Our contract crews spray rice, maize and orchards where tractors can't go, and hire most of their aircraft.
We want to build our own battery-powered agricultural spraying drone.

1. Volume is 20,000 a year. Works cost should stay under 4,500 dollars without the battery.
2. We are a casting, moulding and metalworking firm with its own circuit-board line. We can't lay up carbon fibre or mould carbon-filled plastics.
3. It carries 50 litres of liquid. Ready to fly with its battery but empty, it weighs 60 kg. Our permit ends at 125 kg take-off mass.
4. It hovers fully loaded for 0.12 h on our pool battery: 52 V (58.8 V charged), 40 Ah, 15 kg, body 150 x 320 mm. The battery goes in from above. Its socket takes two flat contacts, 20 x 3 mm and 36 mm apart, with a signal plug between them.
5. Packed, it fits a truck bay 1,150 mm long, 1,050 wide and 1,050 high.
6. One person readies and packs it without tools, and unplugs nothing. Nothing may swing loose at 1 g sideways.
7. It sprays 18 litres a minute. The pilot can change the droplet size in flight.
8. The pilot sees the liquid left to within 1 kg.
9. Crews fill it through a 90 mm spout. The tank lifts out for repair, yet stays put when a full machine is jolted upward at 3 g.
10. It is hosed down daily, works from 0 to 40 °C, and withstands common crop chemicals.
11. It stands fully loaded on a 20 degree side slope.
12. It detects obstacles ahead, behind and below, and gives the pilot a view from level to straight down.

---

**What the air has to carry**

I start with mass, because it sets the rotors. My running estimate is 68 kg empty, wires and hoses included, so 118 kg at take-off. I size for that, not for the hoped-for 60.

Four rotors carry 118 x 9.81 / 4 = 290 N each. A disc of 1,575 mm has 1.95 m², so its induced speed is √(290 / (2 x 1.225 x 1.95)) = 7.8 m/s and its ideal power 2.26 kW. Four make 9.0 kW. The battery's 2,080 Wh less a fifth in reserve, spent over 0.12 h, gives 14 kW, so the drive must reach 65% overall.

Six rotors of 1,200 mm would need about 7% more ideal power, plus two more motors, controllers and joints. The cost aim settles it: four.

With 70% rotor efficiency, each shaft takes 3.2 kW. At about 1,570 rpm that is 20 N m. A direct-drive outrunner with a 155 x 16 mm stator gives 21 rated and 36 at peak. At 2,100 rpm, thrust and torque grow 1.8 times, to 520 N and 35 N m. The hover margin is thin, 5% on a guessed rotor efficiency: torque and winding heat must be measured at 40 °C, and a taller stator fitted if they are too high. A gearbox would add mass and wear. The shaft runs in two 6004 bearings, and a retainer under the lower one takes the thrust.

**Four long arms in a short truck bay**

The motors sit 760 mm out from the fold joints. The front arms must fold back and the rear arms forward, so they pass each other. At one height, their axes would lie only 32 mm apart sideways. A 188 mm bell beside a 50 mm tube needs 119, which would make the pack about 1,110 mm wide. The bay would take that only crosswise, with some 10 mm to spare at each side.

So I stack them. The front frame sits at 590 mm, the rear one at 382, and the rails between fall 18 degrees toward the tail. Both fold axes lean forward, so the front arms rise over the rails and the rear arms pass under them, some 330 mm apart at mid-length. The blades swing back along the arms. Packed size is about 1,030 x 940 x 935 mm. Open, neighbouring discs clear each other by over 50 mm.

Each joint turns on a 10 mm shoulder screw in lined bronze bushes. Hover lift makes 220 N m there. Over the 65 mm between the ears that is 3.4 kN each, and with the bush's middle 9 mm away the screw sees 3,400 x 9 / 98 = 310 MPa. Class 12.9 yields at 1,100 MPa, so it carries that and the 1.8 times of full throttle, 560 MPa; its fatigue life has yet to be worked out.

Motor torque and the rotor's lean also try to swing the joint: about 66 N m at full throttle, or 740 N at a catch 89 mm from the hinge. A hand lever hooks over an eccentric catch pin and goes past centre. A spring and a safety plunger keep it shut, and a sensor sees whether it is.

The arm tubes are bought carbon, 50 x 2.5 mm. At the root's mouth, 290 N x 645 mm / 4,220 mm³ = 44 MPa. The 25 mm wire hole may govern, and must be checked against the maker's strength figures. Aluminium of that size would add 1.2 kg a machine. Wires run through the fold with slack, so nothing is unplugged.

**Frames that are also the dry room**

At 20,000 a year, dies pay for themselves where milled frames would break the cost aim. Both end frames are A380 castings: open trays with 4.2 mm walls, holding the power, flight, radio and spray boards. Deep 3.4 mm webs lead each arm's lift to the horns that hold the rails. The rails are 6063 extrusions, 30 x 70 mm, with a cable duct inside. One front rotor's lift, 690 mm ahead of the rail's middle, gives 200 N m / 14,700 mm³ = 14 MPa in the plain section, before any weight is taken off. Foam gaskets, gripping grommets, O-rings and membrane breathers make trays and ducts one sealed space. The nose shell opens into it, so a foam gasket lies under the whole radar base, screws included, and under the dome's rim. Without it, hose water could run through the lead's hole and the screw holes to the boards. Four stops on the shell squeeze the foam from 1.5 to 1 mm. The shell's own screw holes are 4 mm, which gives an M3 screw 0.5 mm each way. I allow 0.3 for the shell's shrinkage and 0.1 for the deck's threads; a 3.4 mm hole would give only 0.2.

The landing loops are bent 6061 tube, 28 x 2 mm, splayed so that the feet stand 536 mm apart. The threads for their sockets run 1.5 mm past the screws' ends; with 0.5, a long screw in a thin flange could bottom before it clamps.

**Battery ahead, tank in the middle**

The battery stands between nose and tank. Its current then goes straight from two copper blades into the power board: 270 A / 60 mm² = 4.5 A/mm². With that board kept beside the flight computer in the nose, a battery behind the tank would need heavy cable along the whole machine. The liquid's centre lies about 35 mm behind the middle of the motors, so a full tank shifts the balance by only 50 x 35 / 118 = 15 mm.

The tank is blow-moulded HDPE with 3 mm walls. It rests on four load cells at the rails, which give the remaining weight in place of a float. Straps would pull on the cells. Instead, a spring bolt under each rail stands free in a pocket of the tank, 2 mm above its floor, and touches only when the tank lifts. At 3 g, 55 kg make 1,620 N. With the liquid flung to the roof, the weight lies about 133 mm behind the front cells. The tank pivots on these, so each bolt takes 1,620 x 133 / 102 / 2, about 1,100 N. With 35 mm of reach that is 1,100 x 35 / 269 = 143 MPa in the 14 mm stainless bolt; 304 yields at about 205.

**From sump to droplets**

Fixed nozzles tie droplet size to flow. Spinning discs free it, so one hangs under each rear rotor. Two impeller pumps feed them through magnetic couplings, because a shaft seal would wear in gritty chemicals. A 48 mm impeller at 9,000 rpm has a 22.6 m/s rim, and ρu²/2 gives about 2.5 bar. Nine litres a minute at that pressure is 38 W; at 30% efficiency the shaft needs 0.135 N m, against 0.15 rated and 0.3 in the coupling. The ceramic spindle is pressed into its cup by 0.05 mm, which strains the plastic 1%; 0.09 would strain it 1.8% and risk a crack. Its head has 0.5 mm of end room over the casing's post. I allow 0.1 mm of scatter on the casing, 0.15 on the cup and 0.1 on the spindle, 0.35 in all, so with 0.1 of room the two could jam. The wetted mouldings are polypropylene, HDPE and acetal, with FKM seals at the pumps and the outlet.

The discs are my weak point. To bring 0.15 kg/s up to the speed of the 94 mm toothed ring at 12,000 rpm takes 0.15 x 1,257 x 0.047² = 0.42 N m, and the motor gives 0.12. Full speed holds only to about 2.6 litres a minute a disc. At full flow it runs near 3,500 rpm, with coarser drops. I must ask whether the crews need fine ones there; they would take motors of some 520 W, with supplies to match, or more discs.

**Blades without carbon**

We can't mould carbon-filled grades, so the blades are glass-filled nylon, and solid for stiffness: 13 mm thick at the neck, 4.4 at the tip. One shot that thick would leave voids, so a core is moulded first and the skin over it. This costs mass.

**Putting it together**

Rails and divider join the end frames first, then legs, boards, latches, guides and load cells. Arms come with motor and controller case fitted and are pinned on; the controller boards then go in over the wires' lugs. Sensors, covers and nose follow. The tank is lowered in with the latch bolts drawn back, and the outlet tee and pumps are fitted to it afterwards. Propellers and battery are last. For service, hoses, plugs, pumps and tee come off first, since a straight lift would run them into the divider; then two knobs free the tank.

**Check against the brief**

- Cost: not costed; parts and labour must be added up against the 4,500 dollars. Four rotors, castings, mouldings and one rail for both sides serve it.
- Own trades: met; the carbon tubes are bought.
- 50 litres: met. The tank holds about 87 to the brim, so filling must stop by weight. Brimful, the machine would weigh 155 kg, so the flight computer must be programmed not to start the motors when the load cells show more than 51 kg of liquid, the 50 and 1 for their error. Once in the air it must ignore this limit, as every upward jolt raises the reading.
- 60 kg empty: missed, at about 68. Take-off at 118 kg is within 125. Taken from castings and blades alone, the 8 kg would be about two fifths of their weight, more than they can spare. Rails, legs, tank and cables must get lighter too; how much each can give has to be worked out, and bought carbon blades would add cost.
- 0.12 h hover: missed at 118 kg; with rotors at 70%, the 65% asks 93% of motors, controllers and wires together. That is more than I can expect of them. At 60 kg empty it falls to 93 x (110 / 118)^1.5 = 84%, so the hover depends on reaching that weight, and must then be tested.
- Battery: fits, with 0.4 mm of play round its 150 x 320 mm body. The contacts have no play across their thickness and rely on the pack's floating socket. The brief doesn't mention that float: if the pool battery lacks it, the blades and signal plug must float instead, with flexible links to the power board.
- Truck bay: met, about 1,030 x 940 x 935 mm in 1,150 x 1,050 x 1,050.
- No tools, nothing unplugged: met. One person can fold it, but 53 kg without the battery is too much to lift alone; loading needs a ramp or hoist. The hold at 1 g is missed: clips grip the arms, with a force still to be worked out, but only washer friction holds the folded blades, and that can't be relied on. Each arm needs a second clip, worked by hand, for its two blades. It must stand on the rails like the first, because one on the arm would be in the path of the spinning blades. How it reaches them, clear of the tank, the battery's way in and the folding arms, has to be worked out.
- 18 litres a minute: to be tested. Droplet size is adjustable, but fine drops only at low flow.
- Weight within 1 kg: to be tested, since hoses pull a little on the tank.
- 90 mm spout: met; the strainer's mouth is about 104 mm wide inside.
- Tank removal: met, but the pumps and outlet tee must come off first, with tools. The 3 g jolt holds for the bolts by calculation; the tank's pocket needs a drop test. The jolt also puts at least 55 x 3 x 102 / 144 / 2 = 58 kg on each rear load cell, rated 50: its overload limit must be confirmed, or a stronger cell fitted.
- Hosing, heat and chemicals: to be tested.
- 20 degree slope: met; with the weight at about 520 mm and the liquid run to the low side, it tips near 25.
- Sensing and view: provided by front and rear radar, two camera pairs and a camera that tilts from level to straight down; ranges to be tested.

Other open points: the blades need a whirl test, and the landing gear a drop test.

The model below still lacks the blade clips and the lighter pieces. I won't release it until both are in and the open points above are settled.

design.py (build123d, millimetres) builds the pieces and their assembly, and ends with product, the parts list, where each made piece names the folder of its shop programs. Its other words: bodies: what moves as one, the first standing still; joins: how the copies of a body hold; joints: a tree, each at 0 in the pose drawn; stops: copies that meet at the end of a range; followers: pushed along until they touch; springs: their two ends; order: each copy with the way it comes from, and how far; show: about six seconds of the product at work; limbs: a latch, tab or flap that bends as part of its piece; carries: the load of its use; yearly: how many are made in a year; spec: the ratings, loads, sizes and flows of such a product; drives: what moves each axis; tools: tool points with their payload; balances: it walks, flies, swims or balances; harnesses: wires and cables with their ends, holds and runs, cut to length. Part 1 of 5:

FILE: design.py
"""Crop-spraying quadrotor, 50 litre class. +x points to the tail, -y is its left side."""

from collections import defaultdict, namedtuple
from contextlib import contextmanager
from functools import cache
from math import acos, atan2, copysign, cos, degrees, radians, sin, tan

from build123d import *


SIDES = (-1, 1)  # left, right
DRAFT, FINE_DRAFT, DRILL_POINT = 1, 0.6, 118
TAPER = tan(radians(FINE_DRAFT))  # of moulded seats
PRESS, LEAD_IN = 0.03, 0.8  # interference on the diameter, and the chamfer of a socket
RAMP, RAMP_ROUND, LEAD_RAMP_L, PUMP_RAMP_L, CUP_RAMP_L = tan(radians(20)), 0.5, 1.1, 0.9, 1.4  # the O-rings' lead-ins, ISO 3601-2: slope, edge radius and lengths
PITCH = {3: 0.5, 4: 0.7, 5: 0.8, 6: 1, 8: 1.25}

# End frames. Each leans forward, so that the front arms fold above the rails and the rear arms below them.
End = namedtuple("End", "name out x z lean joint_y sweep fold bottom rail_wall far_wall leg_x leg_lean brace_z")
FRONT = End("Front", -1, -350, 590, 12, 257, 63, 117, -62, 72, -110, 35, 21, 320)
REAR = End("Rear", 1, 385, 382, 7, 280, 45, 135, -38, -98, 18, -62, 26, 160)
ENDS = (FRONT, REAR)
FRAME_TOP, FRAME_WALL, FRAME_FLOOR, FRAME_PAD = 38, 4.2, 4, 0.5
NOSE_Y, TAIL_Y, TANK_WALL_X, TANK_WALL_Y, RAIL_WALL_Y = 125, 135, -72, 150, 185
RIB, RIB_H, RIB_PITCH, FRAME_WEB, WEB_CORNER, WEB_STAGGER, DIP_Z, DIP_FROM = 2.5, 5, 50, 3.4, 3.8, {FRONT: 13, REAR: 9}, 2, (8, 30)
COLUMN_D, COLUMN_R, COLUMN_INSET, COLUMN_STOP, POST_D, POST_H = 6.4, 3, 6.4, 5.4, 6.8, 10
HORN_L, HORN_T = 62, 8
DECK_T, DECK_NOSE = 3, -152
FOAM_T, FOAM_GAP, FOAM_W, RAIL_FOAM_T, RAIL_GAP = 1.5, 1, 11.5, 4, 2.9  # gaskets, and the gaps that squeeze them
CABLE_WAY_D, WEB_WAY_D, RAIL_WAY_D, GROMMET_D, LEAD_WAY_D, LEAD_CORE_L, SPIGOT_L = 40, 34, 25, 20, 8, 2, 4
SENSOR_WAY, HOSE_WAY_Z, AERIAL_WAY, GROMMET_LIP, BREATHER, BREATHER_D = (120, 16), 9, (45, 160), 2, (-35, 135), 4
LOOM_BORE, UNIT_CABLE_D, COAX_D, FOLD_WAYS = 14.4, 4.8, 1.8, {"loom": (7, 0), "hose": (-9, 0), "cable": (-3.5, -11.5)}

# Rails and divider
RAIL_Y, RAIL_Z, RAIL_SLOPE, RAIL_W, RAIL_H, RAIL_WALL, RAIL_CHANNEL, RAIL_ROW = 215, 478, 18, 30, 70, 2.5, 9, 24
RAIL_IN, RAIL_OUT = RAIL_Y - RAIL_W / 2, RAIL_Y + RAIL_W / 2
HORN_BOLTS = (18, 54)
RAIL_WAY_UP = {FRONT: 2, REAR: -4}  # the cable holes keep off the walls' loaded edges
DIVIDER_X, DIVIDER_W, DIVIDER_H = -86, 16, 64
DIVIDER_ROW = RAIL_ROW / cos(radians(RAIL_SLOPE))

# Landing gear
LEG_D, LEG_WALL, LEG_BEND, LEG_SPLAY = 28, 2, 56, 8.5
KNEE_Z, FOOT_Z, STEP_Z, FOOT_X, STEP_X = 135, 17, 80, (-312, 298), (-248, 232)
PAD_X, PAD_L, PAD_EAR = (-372, 362), 36, 22
SOCKET_D, SOCKET_L, SOCKET_SEAT, SOCKET_FLANGE, SOCKET_T, SOCKET_BOLTS, SOCKET_CROSS = 39, 85, 20, (52, 68), 6.5, (34, 54), (45, 72)
LEG_BOSS_D, LEG_BOSS_H, LEG_THREAD = 12, 22, 15
BRACE_D, BRACE_WALL, SADDLE_D, SADDLE_SEAT, SADDLE_L = 20, 1.5, 26, 20, 34
SADDLE_WASHER_D, SADDLE_WASHER_SEAT = 15, 17

# Fold joint: x along the arm from the stop face, y toward the hinge
HINGE, HINGE_D, KNUCKLE_R, KNUCKLE_Z, KNUCKLE_WEB, BUSH_D, BUSH_L = (13, 46), 10, 12, 28.2, 6.5, 12, 12
KNUCKLE_STAY = 50.5  # where the knuckle's outer web meets the frame
JOINT_WALL, JOINT_SIDE, JOINT_CHEEK, JOINT_SHOULDER, JOINT_BACK, STOP_PAD, STOCK = -1, -32, 42, -28, -56, (-28, 21), 0.8
LOCK_PIVOT, LOCK_CATCH, PIVOT_D, CATCH_D, LUG_Z, LOCK_OPEN = (-14, -43), (22, -43), 6, 8, 3.4, 23
PAST_CENTRE, HOOK_FLOOR, HOOK_R, CATCH_THROW, CATCH_L, CATCH_SLOT = 2.5, -48, 2.5, 0.5, 22, 1.2
CATCH_JOURNAL = CATCH_D + 2 * CATCH_THROW
SAFETY_AT, SAFETY_D, SAFETY_STROKE = (40, -44), 4, 4.5
LEVER_Y, LEVER_WEB, LEVER_Z, LEVER_GAP, LEVER_TAIL, LEVER_TIP = -57.5, 3.5, 9.5, 3.6, -49.2, 118
SPRING_X, SPRING_D, SPRING_WIRE, SPRING_SEAT, SPRING_FREE, SPRING_COILS = -35, 6.5, 0.8, 1.5, 29, 11
SPRING_L = JOINT_SIDE + SPRING_SEAT - LEVER_Y - LEVER_WEB
SENSOR_FACE, SENSOR_Y, SENSOR_L, SENSOR_SEAT = -49.8, -58, 30, {FRONT: JOINT_BACK, REAR: -63}
ROOT_PAD, ROOT_RIBS = (26, 22, 4), (99, 105, 111)
ROOT_Y, ROOT_Z, ROOT_BOX, ROOT_WALL, ROOT_L, EAR_GAP = 30, 35.3, 45, 5, 115, 29.3

# Arm: origin where the motor's axis crosses the tube's
ARM_L, TUBE_D, TUBE_WALL, TUBE_BORE, TUBE_STOP, SLEEVE_D = 760, 50, 2.5, 50.2, 46, 59
MOTOR_TILT, MOUNT_D, MOUNT_WALL, MOUNT_TOP, MOUNT_DECK, MOUNT_RIM, MOUNT_L, MOUNT_SEAT = 8, 116, 4, 36, 5, -33, 125, 62
MOTOR_ROLL = 4  # about the arm, toward the tail
ROOT_SCREW_X, MOUNT_SCREW_X = 85, -95
GUARD_BOLTS, GUARD_H, MOUNT_RIBS = 104, 14, range(-126, 127, 18)
HOSE_SLOT_X = -195

# Motor, stator 155 x 16: heights over the arm's axis
BEARING_BORE, BEARING_D, BEARING_W, BEARING_Z = 20, 42, 12, (33, 64)  # 6004-2RS
BEARING_SEAT = BEARING_D - 0.01  # K7
BASE_D, BASE_T, BASE_HUB, BASE_BOLTS, BASE_BOSS_Z = 110, 5, 52, 80, 48
STATOR_D, STATOR_BORE, STATOR_Z, STATOR_H, SLOTS, PHASE_PITCH = 155, 104, 55, 16, 36, 12
YOKE_D, YOKE_Z, YOKE_H, MAGNET_T, AIR_GAP, POLES = 168, 53, 20, 3, 0.7, 42
BELL_D, BELL_RIM, BELL_Z, BELL_UNDER, BELL_TOP, VENTS, VENT_D, VENT_Z = 177, 188, 52, 86, 90, 18, 8, 80
SHAFT_FLANGE, SHAFT_FLANGE_Z, SHAFT_COLLAR, PILOT_D, PILOT_TOP, SHAFT_END = 50, 79, 26, 20, 94, 33.3
RETAINER_T = 3

# Propeller
PROP_D, PIVOT_R, CONING, EYE_R, EYE_H, WASHER_T, WAVE_GAP, BLADE_PIN = 1575, 45, 4, 20, 13.8, 1, 1.2, 12
SLEEVE_SEAT = 3  # of the blade's pivot sleeve in the hub
HUB_L, HUB_W, HUB_UNDER, HUB_SEAT, HUB_POST, HUB_BOLTS, CLAMP_T = 128, 46, 96, 109, 44, 26, 4
HUB_TOP = HUB_SEAT + EYE_H + 2 * WASHER_T + WAVE_GAP
BLADE_L, BLADE_NECK, BLADE_SWING = PROP_D / 2 - PIVOT_R, 60, 104
# From the pivot: leading edge, trailing edge, pitch angle, camber, thickness.
BLADE_ROWS = [(10, 15, -15, 0, 0, 12.6), (BLADE_NECK, 19, -21, 0, 0, 13), (115, 32, -58, 13, 4, 13), (160, 37, -70, 17, 5.2, 12.5),
              (260, 36, -66, 14, 5, 11), (400, 31, -57, 11, 3.8, 9.2), (550, 24, -48, 9, 2.6, 7.3), (700, 16, -39, 7, 1.7, 5.2), (BLADE_L, 8, -36, 6.5, 1.4, 4.4)]
CHORDS, AEROFOIL, NECK_SECTION, TRAILING_EDGE = (0, 0.04, 0.12, 0.25, 0.5, 0.75, 1), (0.14, 0.58, 0.9, 1, 0.6, 0.22, 0), (0.55, 0.7, 0.88, 0.98, 1, 0.95, 0.55), 1
# So thick a blade is moulded in two shots of the same nylon, and neither is over 4.6 thick: first its middle third
CORE_SHARE, CORE_COVER, CORE_EDGE, CORE_L, PIP, PIP_EVERY = 1 / 3, 3.5, 1.8, 640, (5, 2.5), 5
ROTOR_ANGLE = {(FRONT, -1): 49, (FRONT, 1): -3, (REAR, -1): 7, (REAR, 1): -25}
BLADE_LAG = {(FRONT, -1): 7, (FRONT, 1): -7, (REAR, -1): 10, (REAR, 1): 0}

# Motor controller
ESC_X, ESC_L, ESC_W, ESC_Z, ESC_TOP, ESC_WALL, LID_T, LID_FINS, FIN_PITCH, FIN_H = -203, 176, 84, 31, 62, 2.5, 3, 17, 6.5, 8
LID_H, LID_SCREWS, LID_HUMP, LID_HUMP_X = 7, (158, 66), (26, 52, 5), 70
ESC_BOARD, ESC_BOARD_X, ESC_BOARD_T, ESC_BOARD_HOLES = (136, 74), 6, 1.6, ((-57, -32), (-57, 32))
FET_X, FET_H, PEDESTAL_H, THERMAL_PAD, PAD_GAP = (17.5, 48.5), 0.7, 3.6, (15, 70, 1), 0.8
STRAP_X, STRAP_W, STRAP_T, STRAP_Y = (-66, 56), 20, 4, 36
ESC_INLET_X, ESC_INLET_D, PHASE_ROW, PHASE_Z, PHASE_HOLE, PHASE_WIRE_D = -44, 25, 23.5, 52, 14, 8.4
SUPPLY_POSTS, PHASE_POSTS = [(-15, k * PHASE_ROW / 2) for k in (1, -1)], [(sum(FET_X) / 2, k * PHASE_ROW) for k in (1, 0, -1)]
POST_BUSH_D, POST_BUSH_H, POST_SPIGOT, POST_PROUD, INSERT_D, INSERT_L = 12, 12, 9, 1, 7, 10
PEDESTAL_Z = ESC_TOP + FOAM_GAP + LID_H - LID_T - PEDESTAL_H
ESC_BOARD_Z = PEDESTAL_Z - PAD_GAP - FET_H - ESC_BOARD_T

# Tank: facets of one side, each a point and its outward normal.
# It is filled to 50 litres by weight and holds about 87 to the brim
TANK_WALL, TANK_EDGE, TANK_BLEND, TANK_TOP, TANK_Y, WAIST_Y, CROWN = 3, 20, 4, 768, 240, 160, 0.02
TANK_UPPER = [((0, TANK_Y, 0), (0, 1, 0)), ((0, 0, TANK_TOP), (0, CROWN, 1)), ((0, TANK_Y, 683), (0, 1, 0.7)), ((-82, 0, 0), (-1, CROWN, 0)),
              ((-82, 0, 655), (-0.85, CROWN, 1)), ((50, TANK_Y, 0), (-0.7, 1, 0)), ((450, 0, 0), (1, CROWN, 0)), ((255, TANK_Y, 0), (0.5, 1, 0)),
              ((450, 0, 725), (1, CROWN, 0.65)), ((0, 0, 523), (-tan(radians(RAIL_SLOPE)), CROWN, -1)), ((0, 0, 448), (0, CROWN, -1)),
              ((255, TANK_Y, 525), (0.5, 1, -0.6)), ((255, TANK_Y, 690), (0.5, 1, 0.55))]
TANK_LOWER = [((0, WAIST_Y, 0), (0, 1, 0)), ((0, 0, 620), (0, 0, 1)), ((-70, 0, 0), (-1, CROWN, 0)), ((20, WAIST_Y, 0), (-0.4, 1, 0)),
              ((272, 0, 0), (1, CROWN, 0)), ((205, WAIST_Y, 0), (0.6, 1, 0)), ((0, 0, 215), (0, 0.1, -1))]
TANK_SUMP = [((0, 130, 230), (0, 1, -0.6)), ((0, 0, 265), (0, 0, 1)), ((-48, 0, 0), (-1, CROWN, 0)), ((-48, 90, 0), (-0.5, 1, 0)), ((175, 0, 220), (1, CROWN, -0.6)),
             ((0, 0, 112), (0.25, CROWN, -1)), ((-24, 0, 150), (-1, CROWN, -1))]
PANEL_DEPTH, TANK_PANELS = 5, {TANK_Y: [(72, 562, 12), (234, 510, 12), (234, 658, 12), (72, 658, 12)], WAIST_Y: [(95, 262, 10), (178, 262, 10), (178, 335, 10), (95, 362, 10)]}
FILLER_X, NECK_D, NECK_TOP, CAP_PITCH = 292, 186, 788, 3
COLLAR_WALL, COLLAR_H, GASKET_T, FILLER_D, FILLER_DEPTH, STRAINER_H = 3.5, 17, 2, 120, 20, 80
CAP_GASKET_T, CAP_GAP = 3, 2
COLLAR_THREAD = COLLAR_WALL + CAP_GAP - 1.75 * CAP_PITCH  # a counterbore clears the run-out of the cap's thread
OUTLET_D, OUTLET_BORE, OUTLET_END, OUTLET_SKIRT = 50, 44.5, 34, 8
TEE_FLANGE, TEE_BOLTS, TEE_T, TEE_SEAL_R, SIEVE_RIM = (64, 60), (50, 46), 4.5, 24, 42
TEE_FACE = OUTLET_END - TEE_T
LEVEL_METER, LEVEL_HOLE, LEVEL_SEAL_BORE, LEVEL_BUNG = (186, 105), 24, 18, 19.2
SCALE_X, SCALE_W, SCALE_T, SCALE_RISE, SCALE_BOLTS, NOTCH_W, NOTCH_Y = (48, 192), 40, 24, 28, 24, 50, 170

# Tank latches: a spring bolt under each rail stands free in a pocket of the tank's waist, so that it stops a lift and takes no weight off the load cells
LATCH_X, LATCH_D, LATCH_TIP, LATCH_THROW, LATCH_W, LATCH_L = 150, 14, 140, 35, 22, 70
LATCH_FLANGE, LATCH_T, LATCH_BOLTS, LATCH_PEG_X, LATCH_PEG_D, LATCH_KNOB = (58, RAIL_W), 8, (44, 16), 11, 5, (25, 22)
LATCH_POCKET, POCKET_DEPTH, POCKET_DRAFT, LIFT_GAP = (36, 32, 14), 30, 2, 2

# Pumps: z runs outward from the middle of the outlet tee
PUMP_AT, PUMP_OUTLET_LEAN = (-66, 0, 108), 15
TEE_D, SUCTION_D, SUCTION_BORE, SUCTION_Z, PLASTIC_PITCH = 31.5, 26, 18.5, (16, 32), 2
TEE_END = SUCTION_Z[1] - 0.8 * GASKET_T
TEE_THREAD = TEE_END - 3.6  # a counterbore clears the run-out of the casing's thread
CHAMBER_D, CASING_WALL, CASING_TOP, OUTLET_Z, BARB_R = 56, 3.5, 50, 41, 54
PUMP_FLANGE, PUMP_BOLTS, PUMP_T, CAN_D, CAN_TOP, HOUSING_D, HOUSING_TOP, PUMP_END = 68, 53, 3, 27, 75, 62, 93, 145
IMPELLER_D, IMPELLER_Z, VANES, SPINDLE_D, SPINDLE_SEAT, MAGNET_Z = 48, 43, 6, 5, 4.95, (53, 66)
PUMP_SOCKET, LEVEL_SOCKET = (40, 0, 130), (0, 35, 10)
IMPELLER_BUSH, THRUST_D, THRUST_Z = 8, 11, IMPELLER_Z - 1.2
METER_Z, METER_Y, METER_BOLT_Y, METER_FOOT, HOSE_D, HOSE_BORE, BARB_L, BARB_BORE = 410, 60, 83, 16, 11, 8, 18, 6.1

# Atomisers: z runs up the stalk to its flange
STALK_LEAN, STALK_D, STALK_END_D, STALK_L, STALK_WALL, STALK_THREAD = 20, 72, 58, 168, 3, 14
HEAD_D, HEAD_T, HEAD_END, NUT_D, DISC_D, DISC_Z, DISC_VANES, RING_D, RING_TEETH = 50, 4, -206, 66, 82, -222, 12, 94, 30
NUT_TOP = STALK_THREAD - STALK_L - 1.5 * PLASTIC_PITCH
VALVE_Z, VALVE_R, VALVE_L = -188, 46, 42

# Battery, its guides and its socket
BATTERY_X, BATTERY_L, BATTERY_Y, BATTERY_Z, BATTERY_TOP, SHOULDER_Z = -177, 150, 160, 407, 690, 662
GUIDE_Z, GUIDE_WALL, GUIDE_Y, GUIDE_LIP, GUIDE_PLAY, CATCH_Z, CATCH_REACH = 470, 3.5, 184, 14, 0.4, 625, 2.5
GUIDE_BOLTS = [(-185, RAIL_ROW), (-135, RAIL_ROW), (-135, -RAIL_ROW)]
CONTACT_X, CONTACT_Y, CONTACT_W, CONTACT_T, CONTACT_TOP, CONTACT_BEND, CONTACT_WAY = -261, 18, 20, 3, 672, 3, 28
TERMINAL_X, TERMINAL_W, TERMINAL_H, HOLDER_Y, HOLDER_BOLTS = 44, 20, 8, 52, (44, 0)
CONTACT_HOLE, CONTACT_TIP, TONGUE, TONGUE_TOP, TONGUE_STUD_Z = 8.4, 3, (8, 10), 680, 10

# Rests and clips for the folded arms
CLIP_REACH, CLIP_W, CLIP_T, CLIP_MOUTH, JAW_ROOT, JAW_OPEN = 85, 24, 4.4, 43, (-22.5, 15.2), 7
REST_X, REST_Z, REST_W, REST_CLIP_X, HANGER_X, HANGER_Z, AERIAL_Z, AERIAL_L = -120, 642, 22, -34, 92, 300, 316, 90

# Tie mounts on the rails: along the rail, and up its inner face or, without that, under it
TIE_MOUNT_H, TIES = 4.5, {"loom fore": (-25, 4), "loom aft": (150, 2), "hose": (80, -6), "hose aft": (172, -17), "aerial aft": (50,), "aerial middle": (-70,), "aerial fore": (-200,)}

# Nose, in the front frame
RADAR_X, RADAR_Z, RADOME_D, RADOME_H, RADOME_PIP, RADAR_BASE, RADAR_BOLTS, RADAR_STOP, SHELL_WALL = -397, 727, 135, 207, 0.8, 22, 80, 9, 2.5
DECK_Z = FRAME_TOP + FOAM_GAP
DECK_TOP = DECK_Z + DECK_T
SHELL_Z, SHELL_Y, SHELL_EDGE, SHELL_KNEE, SHELL_BACK = DECK_TOP + FOAM_GAP, 146, 12, -62, FRONT.rail_wall - 13
SHELL_EARS = [(-130, 113), (-44, 154), (-9, 154), (65, 35)]
POD_AT, POD_D, POD_H, POD_BOLTS, RTK_D, RTK_H = (36, 184), 62, 90, 76, 40, 36
COVER_Y, COVER_Z, COVER_BOLTS = 112, (-38, 37.5), (92, 21)
LAMP_AT, LAMP_D, CAMERA_Z, CAMERA_D, VISION_Z, VISION_BASE, VISION_BOLTS = (72, -12), 32, -12, 30, 22, 100, 140
DOWN_VISION_X, REAR_RADAR_X, REAR_RADAR_BOLTS, REAR_RADAR_LEAD = -21, -27, 104, 30

# Boards: middle, size and hole pattern in their frames
Board = namedtuple("Board", "end at size holes t")
POWER_BOARD = Board(FRONT, (23, 0), (74, 260), (62, 248), 2.4)
FLIGHT_BOARD = Board(FRONT, (-63, -32), (70, 166), (60, 156), 1.6)
RADIO_BOARD = Board(FRONT, (-63, 86), (70, 60), (60, 50), 1.6)
SPRAY_BOARD = Board(REAR, (-31, 0), (56, 190), (46, 180), 1.6)
BOARDS = (POWER_BOARD, FLIGHT_BOARD, RADIO_BOARD, SPRAY_BOARD)
STUD_X, STUD_Y, STUD_PITCH, STUD_W, LUG_T, LAND_HOLE = {FRONT: -17, REAR: 17}, 100, 17, 13, 1, 4.2  # the arms' terminals on the power board
VOLTS, FULL_VOLTS, SPRAY_AMPS, UNIT_AMPS, NOSE_AMPS, FLIGHT_AMPS = 52, 58.8, 12, 2.9, 4, 0.8
ARM_AMPS, PHASE_AMPS = 77, 117
BUS, MOTOR_BUS, SPRAY_BUS = ("CANH", "CANL"), ("MOTOR_H", "MOTOR_L"), ("SPRAY_H", "SPRAY_L")
LOW_POWER, REAR_POWER, BRIDGE = ("+12V", "GND", *BUS), ("+12V", "GND", *SPRAY_BUS), ("+3V3", "GND", "SCALE_P", "SCALE_N")
FLIGHT_POWER, PACK_NETS = ("+12V", "GND", "OWN_12V", "GND"), ("PACK_IN", "GND", "PACK_CLOCK", "PACK_DATA")
ORDERS = (*MOTOR_BUS, *SPRAY_BUS, *(f"THROTTLE{n}" for n in range(1, 5)))
PUMP_NETS, ATOMISER_NETS = ([(f"{unit}{n}", "GND", *SPRAY_BUS) for n in (1, 2)] for unit in ("PUMP", "DISC"))


# ---------------------------------------------------------------- features that many pieces share

CUT, KEEP = Mode.SUBTRACT, Mode.INTERSECT
X, Y, Z = Vector(1, 0, 0), Vector(0, 1, 0), Vector(0, 0, 1)
SIDE_VIEW = Plane.XZ.location  # an outline in x and z; its depth runs toward -y
END_VIEW = Plane.YZ.location  # an outline in y and z; its depth runs toward +x
Drill = namedtuple("Drill", "at along d depth tap thread pitch ream sink", defaults=(0, 0, 0, 0, 0))


def point(at, *xyz):
    return (at * Pos(Vector(*xyz))).position


def way(at, *xyz):
    return point(at, *xyz) - at.position


def facing(origin, z_dir, x_dir=None):
    return Plane(origin, x_dir=x_dir, z_dir=z_dir).location


def polar(r, angle):
    return r * cos(radians(angle)), r * sin(radians(angle))


def circle_of(d, count, start=0):
    return [polar(d / 2, start + 360 * k / count) for k in range(count)]


def corners_of(length, width, x=0, y=0):
    return [(x + a * length / 2, y + b * width / 2) for a, b in ((-1, -1), (1, -1), (1, 1), (-1, 1))]


def oblong(length, width, r=0, x=0, y=0):
    return [(*corner, r) for corner in corners_of(length, width, x, y)]


def strip(a, b, width):
    """The outline of a rib from a to b."""
    a, b = Vector(a), Vector(b)
    half = Z.cross(b - a).normalized() * (width / 2)
    return [(p.X, p.Y) for p in (a - half, b - half, b + half, a + half)]


def both_sides(half):
    return half + [(x, -y, *r) for x, y, *r in half[::-1]]


def corner_turns(corners):
    """For each corner: the ways in and out, and the angle turned, positive where it is convex; then the outline's hand."""
    spots = [Vector(c[0], c[1]) for c in corners]
    hand = copysign(1, sum(a.cross(b).Z for a, b in zip(spots, spots[1:] + spots[:1])))
    ways = [(b - a).normalized() for a, b in zip(spots[-1:] + spots, spots + spots[:1])]
    return [(a, b, hand * atan2(a.cross(b).Z, a.dot(b)), hand) for a, b in zip(ways, ways[1:])]


def moved_in(corners, inset):
    moved = []
    for corner, (a, b, turn, hand) in zip(corners, corner_turns(corners)):
        tip = Vector(corner[0], corner[1]) + Z.cross(a + b) * (hand * inset / (1 + a.dot(b)))
        moved.append((tip.X, tip.Y, max(corner[2] - inset * copysign(1, turn), 0.3) if any(corner[2:]) else 0))
    return moved


def outline(corners, z=0, inset=0):
    """A closed wire through corners (x, y) or (x, y, radius), moved inward by inset."""
    arcs, edges = [], []
    for (x, y, r), (a, b, turn, _) in zip(moved_in(corners, inset), corner_turns(corners)):
        tip, reach = Vector(x, y, z), r * tan(abs(turn) / 2)
        arcs.append((tip - a * reach, a, tip + b * reach))
    for (start, tangent, end), after in zip(arcs, arcs[1:] + arcs[:1]):
        if start != end:
            edges.append(Edge.make_tangent_arc(start, tangent, end))
        edges.append(Edge.make_line(end, after[0]))
    return Wire(edges)


def prism(corners, z0, z1):
    return Solid.extrude(Face(outline(corners, z0)), Z * (z1 - z0))


def drafted(corners, z0, z1, inset=0, draft=DRAFT):
    """A prism that narrows from z0 toward z1."""
    return Solid.make_loft([outline(corners, z0, inset), outline(corners, z1, inset + abs(z1 - z0) * tan(radians(draft)))], True)


def parted(corners, z0, z1, parting=0, draft=DRAFT):
    """A prism that is widest at the parting line."""
    return Solid.make_loft([outline(corners, z, abs(z - parting) * tan(radians(draft))) for z in (z0, parting, z1)], True)


def turned(profile):
    """A profile of (radius, z) or (radius, z, corner radius), revolved about z."""
    return Solid.revolve(SIDE_VIEW * Face(outline(profile)), 360, Axis.Z)


def peg(d, z0, z1, x=0, y=0, draft=DRAFT):
    """A boss or core pin, d across at z0, that narrows toward z1."""
    return Pos(x, y) * turned([(0, z0), (d / 2, z0), (d / 2 - abs(z1 - z0) * tan(radians(draft)), z1), (0, z1)])


def seal_mouth(r, z, length):
    """Ends the profile of a bore that an O-ring enters: a ramp of that length, rounded into the face at z."""
    lip = r + length * RAMP
    return [(lip, z, RAMP_ROUND), (lip + 1, z), (lip + 1, z + 1), (0, z + 1)]


def rod(d, z0, z1, x=0, y=0):
    return Solid.make_cylinder(d / 2, abs(z1 - z0), Plane((x, y, min(z0, z1))))


def ring(d, bore, z0, z1):
    return turned([(bore / 2, z0), (d / 2, z0), (d / 2, z1), (bore / 2, z1)])


def block(x0, x1, y0, y1, z0, z1):
    return Solid.make_box(abs(x1 - x0), abs(y1 - y0), abs(z1 - z0), Plane((min(x0, x1), min(y0, y1), min(z0, z1))))


def around(solid, count, start=0):
    return [Rot(0, 0, start + 360 * k / count) * solid for k in range(count)]


def below(solid, at):
    return solid.split(Plane(at), Keep.BOTTOM)


def slanted_flange(corners, thickness, lean):
    """A flange under a face that leans about y; its rim has draft along z."""
    under = Pos(thickness * tan(radians(lean)), 0) * outline(corners, -thickness, 0.2)
    return Rot(0, lean, 0) * Solid.make_loft([outline(corners), under], True)


def faceted(facets, edge, wall=0):
    """A body bounded by facets and their mirror images, with round edges; with wall, the room inside it."""
    core = block(-1000, 1000, -1000, 1000, -1000, 1000)
    for (x, y, z), (a, b, c) in facets:
        for side in SIDES if b else (1,):
            normal = Vector(a, b * side, c).normalized()
            core = below(core, facing(Vector(x, y * side, z) - normal * edge, normal))
    return core.offset_3d(None, edge - wall, kind=Kind.ARC)


def tapped(at, along, size, thread, pitch=0):
    lead = pitch or PITCH[size]
    return Drill(Vector(at), Vector(along), round(size - lead + 0.01, 1), thread + 3 * lead, size, thread, pitch)


def drilled(at, along, d, depth, chamfer=0):
    return Drill(Vector(at), Vector(along), d, depth, sink=chamfer and d + 2 * chamfer)


def reamed(at, along, d, depth):
    return Drill(Vector(at), Vector(along), round(d - 0.2, 1), depth, ream=d)


def drill(holes):
    """Cuts drilled, reamed and tapped holes into the piece being built."""
    cutters = []
    for h in holes:
        r = (h.ream or h.d) / 2
        mouth = [(h.tap / 2, 0), (h.tap / 2, h.thread), (r, h.thread)] if h.tap else [(h.sink / 2, 0), (r, h.sink / 2 - r)] if h.sink else [(r, 0)]
        cutters.append(facing(h.at, h.along) * turned([(0, 0), *mouth, (r, h.depth), (0, h.depth + r / tan(radians(DRILL_POINT / 2)))]))
    add(cutters, mode=CUT)


def mirrored(piece):
    with BuildPart() as other:
        add(piece)
        mirror(about=Plane.XZ, mode=Mode.REPLACE)
    return other.part


# ---------------------------------------------------------------- skeleton

def frame_at(end):
    return Location((end.x, 0, end.z), (0, -end.lean, 0))


def arm_in(end, side):
    """In its end frame: x along the arm from the stop face, z up."""
    x, y = polar(1, end.sweep)
    return facing((0, side * end.joint_y, 0), Z, (end.out * x, side * y, 0))


def joint_in(end, side):
    """The same, turned over where needed so that y points to the hinge."""
    return arm_in(end, side) * Rot(0 if end.out * side > 0 else 180, 0, 0)


def tip_at(end, side):
    return frame_at(end) * arm_in(end, side) * Pos(ARM_L, 0, 0) * Rot(side * MOTOR_ROLL, 0, 0)


def rail_at(y):
    return Location((0, y, RAIL_Z), (0, RAIL_SLOPE, 0))


def rail_z(x, up=0):
    return RAIL_Z - x * tan(radians(RAIL_SLOPE)) + up / cos(radians(RAIL_SLOPE))


def along_rail(x, up):
    """The place on the rail's side, (along, up), that lies at x."""
    return (x - up * sin(radians(RAIL_SLOPE))) / cos(radians(RAIL_SLOPE)), up


def rail_wall_way(end):
    """The way that the frame's wall faces, with its draft, where the rail meets it."""
    return Vector(-end.out, 0, end.out * tan(radians(DRAFT)))


def rail_end(end, up=0):
    """Where the rail meets that frame's wall, measured along the rail."""
    wall, normal = point(frame_at(end), end.rail_wall - end.out * RAIL_GAP, 0, 0), way(frame_at(end), rail_wall_way(end))
    return (wall - point(rail_at(0), 0, 0, up)).dot(normal) / way(rail_at(0), X).dot(normal)


def horn_bolts(end):
    return [(rail_end(end, up) - end.out * step, up) for step in HORN_BOLTS for up in (-RAIL_ROW, RAIL_ROW)]


def scale_bolts(x):
    return [(along_rail(x, RAIL_ROW)[0] + k * SCALE_BOLTS / 2, RAIL_ROW) for k in SIDES]


def latch_in(side):
    """In its rail: on the underside, z down from it and y outward."""
    return facing((LATCH_AXIS[0], 0, -RAIL_H / 2), -Z, X * -side)


def folded_arm(end, x):
    """Where the folded right arm's axis passes x."""
    return Vector(x, point(joint_in(end, 1), *HINGE).Y + HINGE[1], end.z + (x - end.x) * tan(radians(end.lean)))


def on_rail(spot):
    """x and z of a place on the rail's side."""
    p = point(rail_at(0), spot[0], 0, spot[1])
    return p.X, p.Z


def leg_way(end, side):
    ahead, down = polar(cos(radians(LEG_SPLAY)), 90 - end.leg_lean)
    return Vector(end.out * ahead, side * sin(radians(LEG_SPLAY)), -down)


def leg_point(end, side, z):
    top = point(frame_at(end), end.leg_x, side * RAIL_Y, end.bottom)
    return top + leg_way(end, side) * ((z - top.Z) / leg_way(end, side).Z)


def socket_lean(end):
    return degrees(acos(-leg_way(end, 1).dot(way(frame_at(end), Z))))


def socket_face_in(end, side):
    """The leg socket's flange under its end frame; the leg leans toward its x."""
    leg = way(frame_at(end).inverse(), leg_way(end, side))
    return facing((end.leg_x, side * RAIL_Y, end.bottom), Z, (leg.X, leg.Y, 0))


def board_holes(board):
    middle = [(k * board.holes[0] / 2, 0) for k in SIDES] if board.size[1] > 150 else []
    if board is POWER_BOARD:
        middle = corners_of(board.holes[0], 96)
    return corners_of(*board.holes) + middle


def board_in(board):
    return Pos(*board.at, board.end.bottom + FRAME_FLOOR + POST_H)


MOTOR_IN = Rot(0, MOTOR_TILT, 0)
STALK_IN = Pos(0, 0, MOUNT_RIM) * Rot(0, -STALK_LEAN, 0)
RADAR_IN = frame_at(FRONT).inverse() * Pos(RADAR_X, 0, RADAR_Z)
FACE_IN = facing((FRONT.far_wall - FRAME_PAD, 0, 0), -X, -Y)  # the front frame's face: y up, z ahead
BACK_IN = facing((FRONT.rail_wall + FRAME_PAD, 0, 0), X, Y)  # its back: y up, z to the battery
OUTLET_AT = facing(PUMP_AT, (1, 0, 1), (1, 0, -1))
CONTACT_Z = board_in(POWER_BOARD).position.Z + POWER_BOARD.t + TERMINAL_H
LUG_SEAT_Z = ESC_BOARD_Z - POST_BUSH_H - LUG_T  # in the controller's case
DIVIDER_BOLTS = [along_rail(DIVIDER_X, up) for up in (-RAIL_ROW, RAIL_ROW)]
REST_BOLTS = [along_rail(2, RAIL_ROW), along_rail(10, -RAIL_ROW)]
HANGER_BOLTS = [along_rail(HANGER_X + 13 * k, -RAIL_ROW) for k in SIDES]
LATCH_AXIS = along_rail(LATCH_X, -(RAIL_H + LATCH_W) / 2)
LATCH_Z = on_rail(LATCH_AXIS)[1]


# ---------------------------------------------------------------- centre frame

def frame_outline(end):
    def joint(x, y, r):
        p = point(joint_in(end, 1), x, y)
        return p.X, p.Y, r

    corner = [joint(JOINT_BACK, JOINT_SIDE, 4), joint(JOINT_WALL, JOINT_SIDE, 7), joint(JOINT_WALL, JOINT_CHEEK, 7), joint(JOINT_SHOULDER, JOINT_CHEEK, 3)]
    if end is FRONT:
        reach = (end.rail_wall - corner[-1][0]) / sin(radians(end.sweep))
        return both_sides([(end.far_wall, NOSE_Y, 14), joint(JOINT_BACK, -68, 10), *corner, joint(JOINT_SHOULDER, JOINT_CHEEK + reach, 7)])
    corner.append(joint(JOINT_SHOULDER, 66, 7))
    slant = corner[-1][1] + end.rail_wall - corner[-1][0]
    return both_sides([(end.far_wall, TAIL_Y, 120), *corner, (end.rail_wall, slant, 12), (end.rail_wall, RAIL_WALL_Y, 10), (TANK_WALL_X, TANK_WALL_Y, 6)])


def frame_cells(end):
    """The middle bay and the right corner's cells, on the middle lines of the webs.

    These lead an arm's lift, edge on, from the knuckle to the rail's horn and to the wall that crosses the frame.
    They meet the horn's web a little clear of that wall, so that the junction there is not thick enough to be porous
    """
    half = [corner for corner in moved_in(frame_outline(end), FRAME_WALL - FRAME_WEB / 2) if corner[1] > 0]
    horn_y, stay = RAIL_IN - HORN_T / 2, point(joint_in(end, 1), JOINT_SHOULDER - FRAME_WALL + FRAME_WEB / 2, KNUCKLE_STAY)
    root, foot, head = ((x, y, WEB_CORNER) for x, y in ((half[6][0], horn_y), (half[6][0] + end.out * WEB_STAGGER[end], horn_y), (stay.X, stay.Y)))
    if end is FRONT:
        cheek = (*half[5][:2], WEB_CORNER)
        return both_sides([*half[:5], cheek, foot, root]), [cheek, half[6], root, foot]
    notch, cheek = ((*half[k][:2], WEB_CORNER) for k in (1, 4))
    return both_sides([half[0], notch, foot, root, *half[7:]]), [head, foot, notch, cheek], [notch, *half[2:4], cheek], [head, *half[5:7], root, foot]


def on_wall(end, k, share, inset):
    """A place inside the wall that starts at corner k of the outline, a share of the way along it."""
    a, b = (Vector(x, y) for x, y, _ in frame_outline(end)[k:k + 2])
    p = a + (b - a) * share + Z.cross(b - a).normalized() * (end.out * inset)
    return p.X, p.Y


def columns(end):
    """Screw columns in the walls, for the deck or cover."""
    far, near = end.far_wall - end.out * COLUMN_INSET, (end.rail_wall if end is FRONT else TANK_WALL_X) + end.out * COLUMN_INSET
    if end is FRONT:
        across, corner = [(far, 40), (far, 106), (near, 70), (near, 144), moved_in(frame_outline(end), COLUMN_INSET)[6][:2]], [(0, 0.96), (2, 0.75), (3, 0.84)]
    else:
        across, corner = [(far, 45), (near, 45), (near, 141)], [(0, 0.3), (1, 0.75), (2, 0.84), (5, 0.3), (6, 0.3)]
    return both_sides(across + [on_wall(end, k, share, COLUMN_INSET) for k, share in corner])


def column(end, x, y):
    """Its flanks run square into the wall, so that the die has no feather edge."""
    middle = Vector(x, y)
    wall = outline(frame_outline(end), 0, FRAME_WALL - 0.6).closest_points(middle)[0]
    shape = strip(wall, middle + (middle - wall).normalized() * (COLUMN_D / 2), COLUMN_D)
    return drafted([(*corner, r) for corner, r in zip(shape, (0, COLUMN_R, COLUMN_R, 0))], FRAME_TOP, end.bottom + FRAME_FLOOR - 1, draft=-FINE_DRAFT)


def horn(end):
    """The plate that the right rail is bolted to."""
    near, far, drop = end.rail_wall + end.out * 3, end.rail_wall - end.out * HORN_L, HORN_L * tan(radians(RAIL_SLOPE + end.lean))
    if end is FRONT:
        shape = [(near, FRAME_TOP - 2), (far, 0), (far - 2, -78 - drop, 6), (end.rail_wall + 9, -84, 6), (end.rail_wall + 8, end.bottom + 1, 7), (near, end.bottom + 1)]
    else:
        shape = [(near, end.bottom + 1), (far + 0.5, -10, 8), (far, 0), (far + 2, 52 + drop, 6), (end.rail_wall - 10, 57, 6), (end.rail_wall - 9, FRAME_TOP - 0.3, 8), (near, FRAME_TOP - 0.3)]
    thin = HORN_T - 130 * tan(radians(FINE_DRAFT))
    section = [(RAIL_IN, -130), (RAIL_IN, 130), (RAIL_IN - thin, 130), (RAIL_IN - HORN_T, 0), (RAIL_IN - thin, -130)]
    return (SIDE_VIEW * prism(shape, -RAIL_OUT, 0)) & (END_VIEW * prism(section, -200, 200))


def frame_room(end, inset=FRAME_WALL):
    return drafted(frame_outline(end), FRAME_TOP, end.bottom + FRAME_FLOOR, inset)


def joint_lugs(end):
    """Knuckle with its two webs, stop pad, lock lug and sensor seat, at one corner."""
    (x, y), (u, v), web = HINGE, LOCK_PIVOT, KNUCKLE_Z - 1
    slim, cast = KNUCKLE_R - KNUCKLE_Z * tan(radians(DRAFT)), KNUCKLE_Z + STOCK
    haunch = SIDE_VIEW * prism(both_sides([(x, web), (JOINT_WALL - 2, web, 8), (-20, FRAME_TOP - 2), (-40, FRAME_TOP - 2)]), -70, 0)
    lugs = [Pos(x, y) * turned([(0, -cast), (slim, -cast), (KNUCKLE_R, 0), (slim, cast), (0, cast)]),
            parted(strip((x - 6, y - 6.5), (JOINT_WALL - 7, y - 8.5), KNUCKLE_WEB), -web, web),
            parted(strip((x - 4, y + 7.5), (JOINT_SHOULDER - 2.5, KNUCKLE_STAY), KNUCKLE_WEB), -FRAME_TOP, FRAME_TOP) & haunch,
            parted([(-4, STOP_PAD[0]), (STOCK, STOP_PAD[0]), (STOCK, STOP_PAD[1]), (-4, STOP_PAD[1])], -35, 35, draft=FINE_DRAFT),
            parted([(u - 11, JOINT_SIDE + 2), (u - 7.5, v - 8, 7.5), (u + 8, v - 8, 7.5), (u + 8, JOINT_SIDE + 2)], -LUG_Z, LUG_Z, draft=2)]
    seat = [(SENSOR_SEAT[end], SENSOR_Y + 9), (SENSOR_SEAT[end], SENSOR_Y - 7, 2), (SENSOR_SEAT[end] - 9, SENSOR_Y - 9), (SENSOR_SEAT[end] - 2, SENSOR_Y + 9)]
    return lugs + [parted(seat, -8, 8)] * (end is REAR)


def leg_screws(end):
    return [point(socket_face_in(end, side), x, y) for side in SIDES for x, y in corners_of(*SOCKET_BOLTS)]


def leg_screw_cores(end):
    return [peg(4.4, end.bottom, end.bottom + LEG_THREAD + 2, p.X, p.Y) for p in leg_screws(end)]


def lead_ways(end):
    """Where the sealed spigots of sensors and lamps enter, the one in the floor first; z points out of the frame."""
    if end is REAR:
        return [facing((REAR_RADAR_X + REAR_RADAR_LEAD, 0, end.bottom), -Z)]
    ahead = [(0, VISION_Z), (0, CAMERA_Z), *((k * LAMP_AT[0], LAMP_AT[1]) for k in SIDES)]
    return [facing((DOWN_VISION_X, 0, end.bottom), -Z), *(FACE_IN * Pos(*spot) for spot in ahead)]


def lead_way_cores(end):
    """Short cones that cast the O-rings' lead-ins; the bores are drilled through them."""
    r = LEAD_WAY_D / 2
    cone = turned([(0, -LEAD_CORE_L), (r - (LEAD_CORE_L - LEAD_RAMP_L) * RAMP, -LEAD_CORE_L, RAMP_ROUND), *seal_mouth(r, 0, LEAD_RAMP_L)])
    return [at * cone for at in lead_ways(end)]


def web_dip():
    """Lowers the web behind the rear horn where it carries least, for the hose and the cables."""
    _, root, notch, _ = (Vector(x, y) for x, y, _ in frame_cells(REAR)[1])
    far = (notch - root).length - 2 * WEB_CORNER
    dip = [(DIP_FROM[0], FRAME_TOP + 1), (DIP_FROM[1], DIP_Z, 14), (far - 4, DIP_Z, 10), (far, FRAME_TOP + 1)]
    return facing(root, Z, notch - root) * SIDE_VIEW * prism(dip, -3.5, 3.5)

@cache
def frame_casting(end):
    floor = end.bottom + FRAME_FLOOR
    near = end.rail_wall if end is FRONT else TANK_WALL_X
    posts = [point(board_in(b), *hole) for b in BOARDS if b.end is end for hole in board_holes(b)]
    bay, *cells = (drafted(cell, FRAME_TOP, floor, FRAME_WEB / 2) for cell in frame_cells(end))
    with BuildPart() as frame:
        add(parted(frame_outline(end), end.bottom, FRAME_TOP))
        add([horn(end), horn(end).mirror(Plane.XZ)])
        for side in SIDES:
            add([joint_in(end, side) * lug for lug in joint_lugs(end)])
        if end is FRONT:  # flat seats for the sensors and the battery socket
            add(FACE_IN * drafted(oblong(2 * COVER_Y + 8, 80, 4, y=-3), -2, 0, draft=20))
            add(BACK_IN * drafted(oblong(2 * HOLDER_Y + 6, 94, 4, y=-12), -2, 0, draft=20))
        add([bay, *cells, *(cell.mirror(Plane.XZ) for cell in cells)], mode=CUT)
        if end is REAR:
            add([web_dip(), web_dip().mirror(Plane.XZ)], mode=CUT)
        add([column(end, x, y) for x, y in columns(end)])
        add([peg(COLUMN_STOP, FRAME_TOP, DECK_Z, x, y, 5) for x, y in columns(end)])
        add([peg(LEG_BOSS_D, floor - 1, end.bottom + LEG_BOSS_H, p.X, p.Y) for p in leg_screws(end)])
        add(leg_screw_cores(end) + lead_way_cores(end), mode=CUT)
        add([drafted(strip((end.far_wall - end.out * 3, y), (near + end.out * 3, y), RIB), floor - 1, floor + RIB_H, draft=3) for y in (k * RIB_PITCH / 2 for k in (-3, -1, 1, 3))])
        add([peg(POST_D, floor - 1, p.Z, p.X, p.Y) for p in posts])
        core = turned([(0, -30), (BUSH_D / 2 - 0.25, -30), (BUSH_D / 2 - 0.6, 0), (BUSH_D / 2 - 0.25, 30), (0, 30)])
        add([joint_in(end, side) * Pos(*HINGE) * core for side in SIDES], mode=CUT)
    return frame.part


def hose_way_in(side):
    """In the rear frame's slanted wall; z points out of it."""
    a, b = Vector(TANK_WALL_X, side * TANK_WALL_Y, HOSE_WAY_Z), Vector(REAR.rail_wall, side * RAIL_WALL_Y, HOSE_WAY_Z)
    return facing((a + b) / 2, Z.cross(b - a) * side)


def sensor_way_in(side):
    return facing((TANK_WALL_X, side * SENSOR_WAY[0], SENSOR_WAY[1]), -X)


def face_screws():
    """On the front frame's face: vision set, camera and lamps."""
    return [spot for k in SIDES for spot in ((k * VISION_BOLTS / 2, VISION_Z), (k * 30, CAMERA_Z), (k * (LAMP_AT[0] - 22), LAMP_AT[1]), (k * (LAMP_AT[0] + 22), LAMP_AT[1]))]


def frame_holes(end):
    local = frame_at(end).inverse()
    holes = [tapped((x, y, DECK_Z), -Z, 3, 7) for x, y in columns(end)] + [tapped(p, Z, 6, LEG_THREAD) for p in leg_screws(end)]
    holes += [tapped(point(board_in(b), *hole), -Z, 3, 8) for b in BOARDS if b.end is end for hole in board_holes(b)]
    for side in SIDES:
        joint, rail = joint_in(end, side), local * rail_at(side * RAIL_Y)
        holes += [drilled(point(rail, s, -side * RAIL_W / 2, up), Y * -side, 6.6, 10) for s, up in horn_bolts(end)]
        holes += [drilled(point(rail, rail_end(end) - end.out * 6, 0, RAIL_WAY_UP[end]), way(rail, X) * end.out, RAIL_WAY_D, 42),
                  drilled(joint.position, way(joint, -X), CABLE_WAY_D, 8),
                  tapped(point(joint, SENSOR_SEAT[end], SENSOR_Y), way(joint, -X), 8, 12, 1),
                  drilled(point(joint, SPRING_X, JOINT_SIDE), way(joint, Y), SPRING_D + 0.5, SPRING_SEAT)]
        if end is FRONT:
            holes += [drilled(point(BACK_IN, side * CONTACT_Y, CONTACT_Z + CONTACT_T / 2), -X, CONTACT_WAY, 8),
                      tapped(point(BACK_IN, side * HOLDER_BOLTS[0], HOLDER_BOLTS[1]), -X, 4, 8),
                      tapped(point(FACE_IN, side * COVER_BOLTS[0], COVER_BOLTS[1]), X, 4, 8),
                      drilled((AERIAL_WAY[0], side * AERIAL_WAY[1], end.bottom), Z, LEAD_WAY_D, 7),
                      tapped((DOWN_VISION_X, side * VISION_BOLTS / 2, end.bottom), Z, 3, 5)]
        else:
            holes += [drilled(at.position, way(at, -Z), GROMMET_D, 8) for at in (hose_way_in(side), sensor_way_in(side))]
            holes += [tapped((REAR_RADAR_X, side * REAR_RADAR_BOLTS / 2, end.bottom), Z, 4, 6), drilled(joint.position, way(joint, -X), WEB_WAY_D, 56)]
    if end is FRONT:
        holes += [tapped(point(FACE_IN, *spot), X, 3, 8) for spot in face_screws()]
        holes += [drilled(point(BACK_IN, 0, TONGUE_STUD_Z), -X, 12.5, 9)]
    holes += [drilled(at.position, way(at, -Z), LEAD_WAY_D, 9) for at in lead_ways(end)]
    return holes + [drilled((*BREATHER, end.bottom), Z, BREATHER_D, FRAME_FLOOR + 1)]


def end_frame(end):
    with BuildPart() as frame:
        add(frame_casting(end))
        for side in SIDES:
            machined = [block(0, 3, STOP_PAD[0] - 2, STOP_PAD[1] + 2, -37, 37), rod(BUSH_D, -30, 30, *HINGE), rod(PIVOT_D, -5, 5, *LOCK_PIVOT)]
            machined += [rod(2 * KNUCKLE_R + 1, k * KNUCKLE_Z, k * (KNUCKLE_Z + 2), *HINGE) for k in SIDES]
            add([joint_in(end, side) * cut for cut in machined], mode=CUT)
        drill(frame_holes(end))
    return frame.part


@cache
def make_front_frame():
    return end_frame(FRONT)


@cache
def make_rear_frame():
    return end_frame(REAR)


def deck_outline():
    half = frame_outline(FRONT)
    return both_sides([(DECK_NOSE, COVER_Y + 2, 14), *half[:len(half) // 2]])


def deck_window():
    return both_sides([(-95, 100, 10), (-50, 134, 10), (52, 134, 10)])


def pod_screws(side):
    return [(POD_AT[0] + x, side * POD_AT[1] + y) for x, y in circle_of(POD_BOLTS, 4, 45)]


def deck_holes():
    spots = both_sides(SHELL_EARS) + pod_screws(-1) + pod_screws(1)
    return [tapped((x, y, DECK_T), -Z, 3, 5) for x, y in spots]


def deck_punchings():
    return [(x, y, 3.4) for x, y in columns(FRONT)] + [(POD_AT[0], side * POD_AT[1], LEAD_WAY_D) for side in SIDES]


def rear_cover_punchings():
    return [(x, y, 3.4) for x, y in columns(REAR)]


def plate(corners, thickness, punchings, windows=()):
    with BuildPart() as sheet:
        with BuildSketch():
            add(Face(outline(corners)))
            for window in windows:
                add(Face(outline(window)), mode=CUT)
            for x, y, d in punchings:
                with Locations((x, y)):
                    Circle(d / 2, mode=CUT)
        extrude(amount=thickness, dir=Z)
    return sheet.part


def washer(d, bore, thickness):
    with BuildPart() as disc:
        with BuildSketch():
            Circle(d / 2)
            Circle(bore / 2, mode=CUT)
        extrude(amount=thickness)
    return disc.part


@cache
def make_front_deck():
    with BuildPart() as deck:
        add(plate(deck_outline(), DECK_T, deck_punchings(), [deck_window()]))
        drill(deck_holes())
    return deck.part


@cache
def make_rear_cover():
    return plate(frame_outline(REAR), DECK_T, rear_cover_punchings())


def frame_gasket_cuts(end):
    """Holes for the columns, on which the deck or cover stops, and for the tips of the shell's rear screws; then the window."""
    tips = [(x, y, 3.4) for x, y in both_sides(SHELL_EARS[-1:]) if end is FRONT]
    return [(x, y, COLUMN_STOP + 0.2) for x, y in columns(end)] + tips, [[(x, y, 1) for x, y, _ in moved_in(frame_outline(end), FOAM_W)]]


@cache
def make_deck_gasket():
    return plate(frame_outline(FRONT), FOAM_T, *frame_gasket_cuts(FRONT))


@cache
def make_cover_gasket():
    return plate(frame_outline(REAR), FOAM_T, *frame_gasket_cuts(REAR))


def rail_gasket_outlines():
    return oblong(RAIL_W, 2 * RAIL_ROW, 2), oblong(RAIL_W - 2 * RAIL_FOAM_T, 36, 8)


@cache
def make_rail_gasket():
    """Makes the rail's duct part of the frames' dry room."""
    skin, window = rail_gasket_outlines()
    return plate(skin, RAIL_FOAM_T, [], [window])


@cache
def make_breather():
    with BuildPart() as patch:
        add(rod(3 * BREATHER_D, 0, 0.3))
    return patch.part


def rail_section():
    """Outline and voids; a cable duct, and two channels so narrow that the screws clamp through the webs beside them."""
    inner, duct = RAIL_W - 2 * RAIL_WALL, 2 * (RAIL_ROW - RAIL_WALL) - RAIL_CHANNEL
    return oblong(RAIL_W, RAIL_H, 3), [oblong(inner, duct, 1.5), *(oblong(inner, RAIL_CHANNEL, 1.5, y=k * RAIL_ROW) for k in SIDES)]


def rail_holes():
    spots = [(spot, 6.6) for end in ENDS for spot in horn_bolts(end)]
    spots += [(spot, 5.5) for spot in GUIDE_BOLTS + DIVIDER_BOLTS + REST_BOLTS + HANGER_BOLTS + scale_bolts(SCALE_X[0]) + scale_bolts(SCALE_X[1])]
    latch = [tapped(point(latch_in(1), *spot), Z, 4, 10) for spot in corners_of(*LATCH_BOLTS)]  # through the bottom wall into the lower channel; the duct stays shut
    latch += [drilled(point(latch_in(1), k * LATCH_PEG_X, 0), Z, LATCH_PEG_D + 0.5, 9) for k in SIDES]
    return [drilled((s, RAIL_W / 2, up), -Y, d, RAIL_W + 3) for (s, up), d in spots] + latch


@cache
def make_rail():
    skin, voids = rail_section()
    with BuildPart() as rail:
        with BuildSketch(Plane.YZ):
            add(Face(outline(skin), [outline(void) for void in voids]))
        extrude(amount=400, both=True)
        cuts = [(rail_end(end, up), up) for end, up in ((FRONT, -RAIL_H), (REAR, -RAIL_H), (REAR, RAIL_H), (FRONT, RAIL_H))]
        add(SIDE_VIEW * prism(cuts, -RAIL_W, RAIL_W), mode=KEEP)
        drill(rail_holes())
    return rail.part


def divider_section():
    """Outline and void, height first; the solid edges take the screws."""
    return oblong(DIVIDER_H, DIVIDER_W, 3), [oblong(DIVIDER_H - 24, DIVIDER_W - 8, 2)]


def divider_holes():
    holes = [tapped((0, side * RAIL_IN, k * DIVIDER_ROW), Y * -side, 5, 13) for side in SIDES for k in SIDES]
    return holes + [tapped((0, side * METER_BOLT_Y, -DIVIDER_H / 2), Z, 4, 8) for side in SIDES]


@cache
def make_divider():
    skin, voids = divider_section()
    with BuildPart() as divider:
        with BuildSketch(Plane.ZX):
            add(Face(outline(skin), [outline(void) for void in voids]))
        extrude(amount=RAIL_IN, both=True)
        drill(divider_holes())
    return divider.part


# ---------------------------------------------------------------- landing gear

def socket_core():
    r = LEG_D / 2
    return turned([(0, 30), (r - 2, 30), (r - 1.2, -SOCKET_SEAT), (r - 0.4, -SOCKET_L), (0, -SOCKET_L)])


def socket_casting(end):
    lean = socket_lean(end)
    with BuildPart() as socket:
        add(below(peg(SOCKET_D, 20, -SOCKET_L), Rot(0, lean, 0) * Pos(0, 0, -1)))
        add(slanted_flange(oblong(*SOCKET_FLANGE, 8), SOCKET_T, lean))
        add(socket_core(), mode=CUT)
    return socket.part


def socket_holes(end):
    face = Rot(0, socket_lean(end), 0)
    holes = [drilled((0, 0, -SOCKET_L), Z, LEG_D + 0.5, SOCKET_L - SOCKET_SEAT, LEAD_IN)]
    holes += [drilled(point(face, x, y), way(face, -Z), 6.6, SOCKET_T + 2) for x, y in corners_of(*SOCKET_BOLTS)]
    return holes + [drilled((SOCKET_D / 2, 0, -z), -X, 5.2, SOCKET_D + 2) for z in SOCKET_CROSS]


def leg_socket(end):
    with BuildPart() as socket:
        add(socket_casting(end))
        drill(socket_holes(end))
    return socket.part


@cache
def make_front_leg_socket():
    return leg_socket(FRONT)


@cache
def make_rear_leg_socket():
    return leg_socket(REAR)


def socket_at(end, side):
    return frame_at(end) * socket_face_in(end, side) * Rot(0, -socket_lean(end), 0)


def loop_path(side):
    """The corners of the loop's middle line, from the front socket to the rear one."""
    knee, heel = leg_point(FRONT, side, KNEE_Z), leg_point(REAR, side, FOOT_Z)
    skid = [(knee.X, FOOT_Z), (FOOT_X[0], FOOT_Z), (STEP_X[0], STEP_Z), (STEP_X[1], STEP_Z), (FOOT_X[1], FOOT_Z)]
    first, last = (point(socket_at(end, side), 0, 0, -SOCKET_SEAT) for end in ENDS)
    return [first, knee, *(Vector(x, heel.Y, z) for x, z in skid), heel, last]


def loop_holes(side):
    holes = [drilled(point(socket_at(end, side), LEG_D / 2 + 1, 0, -z), way(socket_at(end, side), -X), 5.2, LEG_D + 4) for end in ENDS for z in SOCKET_CROSS]
    return holes + [drilled(leg_point(end, side, end.brace_z) + Y * (side * (LEG_D / 2 + 2)), Y * -side, 6.6, LEG_D + 6) for end in ENDS]


def landing_loop(side):
    path = loop_path(side)
    with BuildPart() as loop:
        with BuildLine() as middle:
            FilletPolyline(*path, radius=LEG_BEND)
        with BuildSketch(Plane(path[0], z_dir=path[1] - path[0])):
            Circle(LEG_D / 2)
            Circle(LEG_D / 2 - LEG_WALL, mode=CUT)
        sweep(path=middle.wire())
        drill(loop_holes(side))
    return loop.part


@cache
def make_left_landing_loop():
    return landing_loop(-1)


@cache
def make_right_landing_loop():
    return mirrored(make_left_landing_loop())


def brace_length(end):
    return 2 * (leg_point(end, 1, end.brace_z).Y - SADDLE_SEAT)


@cache
def make_front_brace():
    return washer(BRACE_D, BRACE_D - 2 * BRACE_WALL, brace_length(FRONT))


@cache
def make_rear_brace():
    return washer(BRACE_D, BRACE_D - 2 * BRACE_WALL, brace_length(REAR))


@cache
def make_brace_insert():
    return washer(BRACE_D - 2 * BRACE_WALL + 0.08, 6, 16)  # its knurl isn't drawn


@cache
def make_brace_saddle():
    """Origin on the leg's axis; z runs along the brace."""
    with BuildPart() as saddle:
        add(peg(SADDLE_D, SADDLE_L, 4))
        add(peg(BRACE_D + 0.5, SADDLE_L, SADDLE_SEAT, draft=FINE_DRAFT), mode=CUT)
        add([peg(BRACE_D - 1, 0, SADDLE_SEAT - 3), rod(6.6, 0, SADDLE_L)], mode=CUT)
        add(Rot(0, 90 - LEG_SPLAY, 0) * rod(LEG_D, -30, 30), mode=CUT)
    return saddle.part
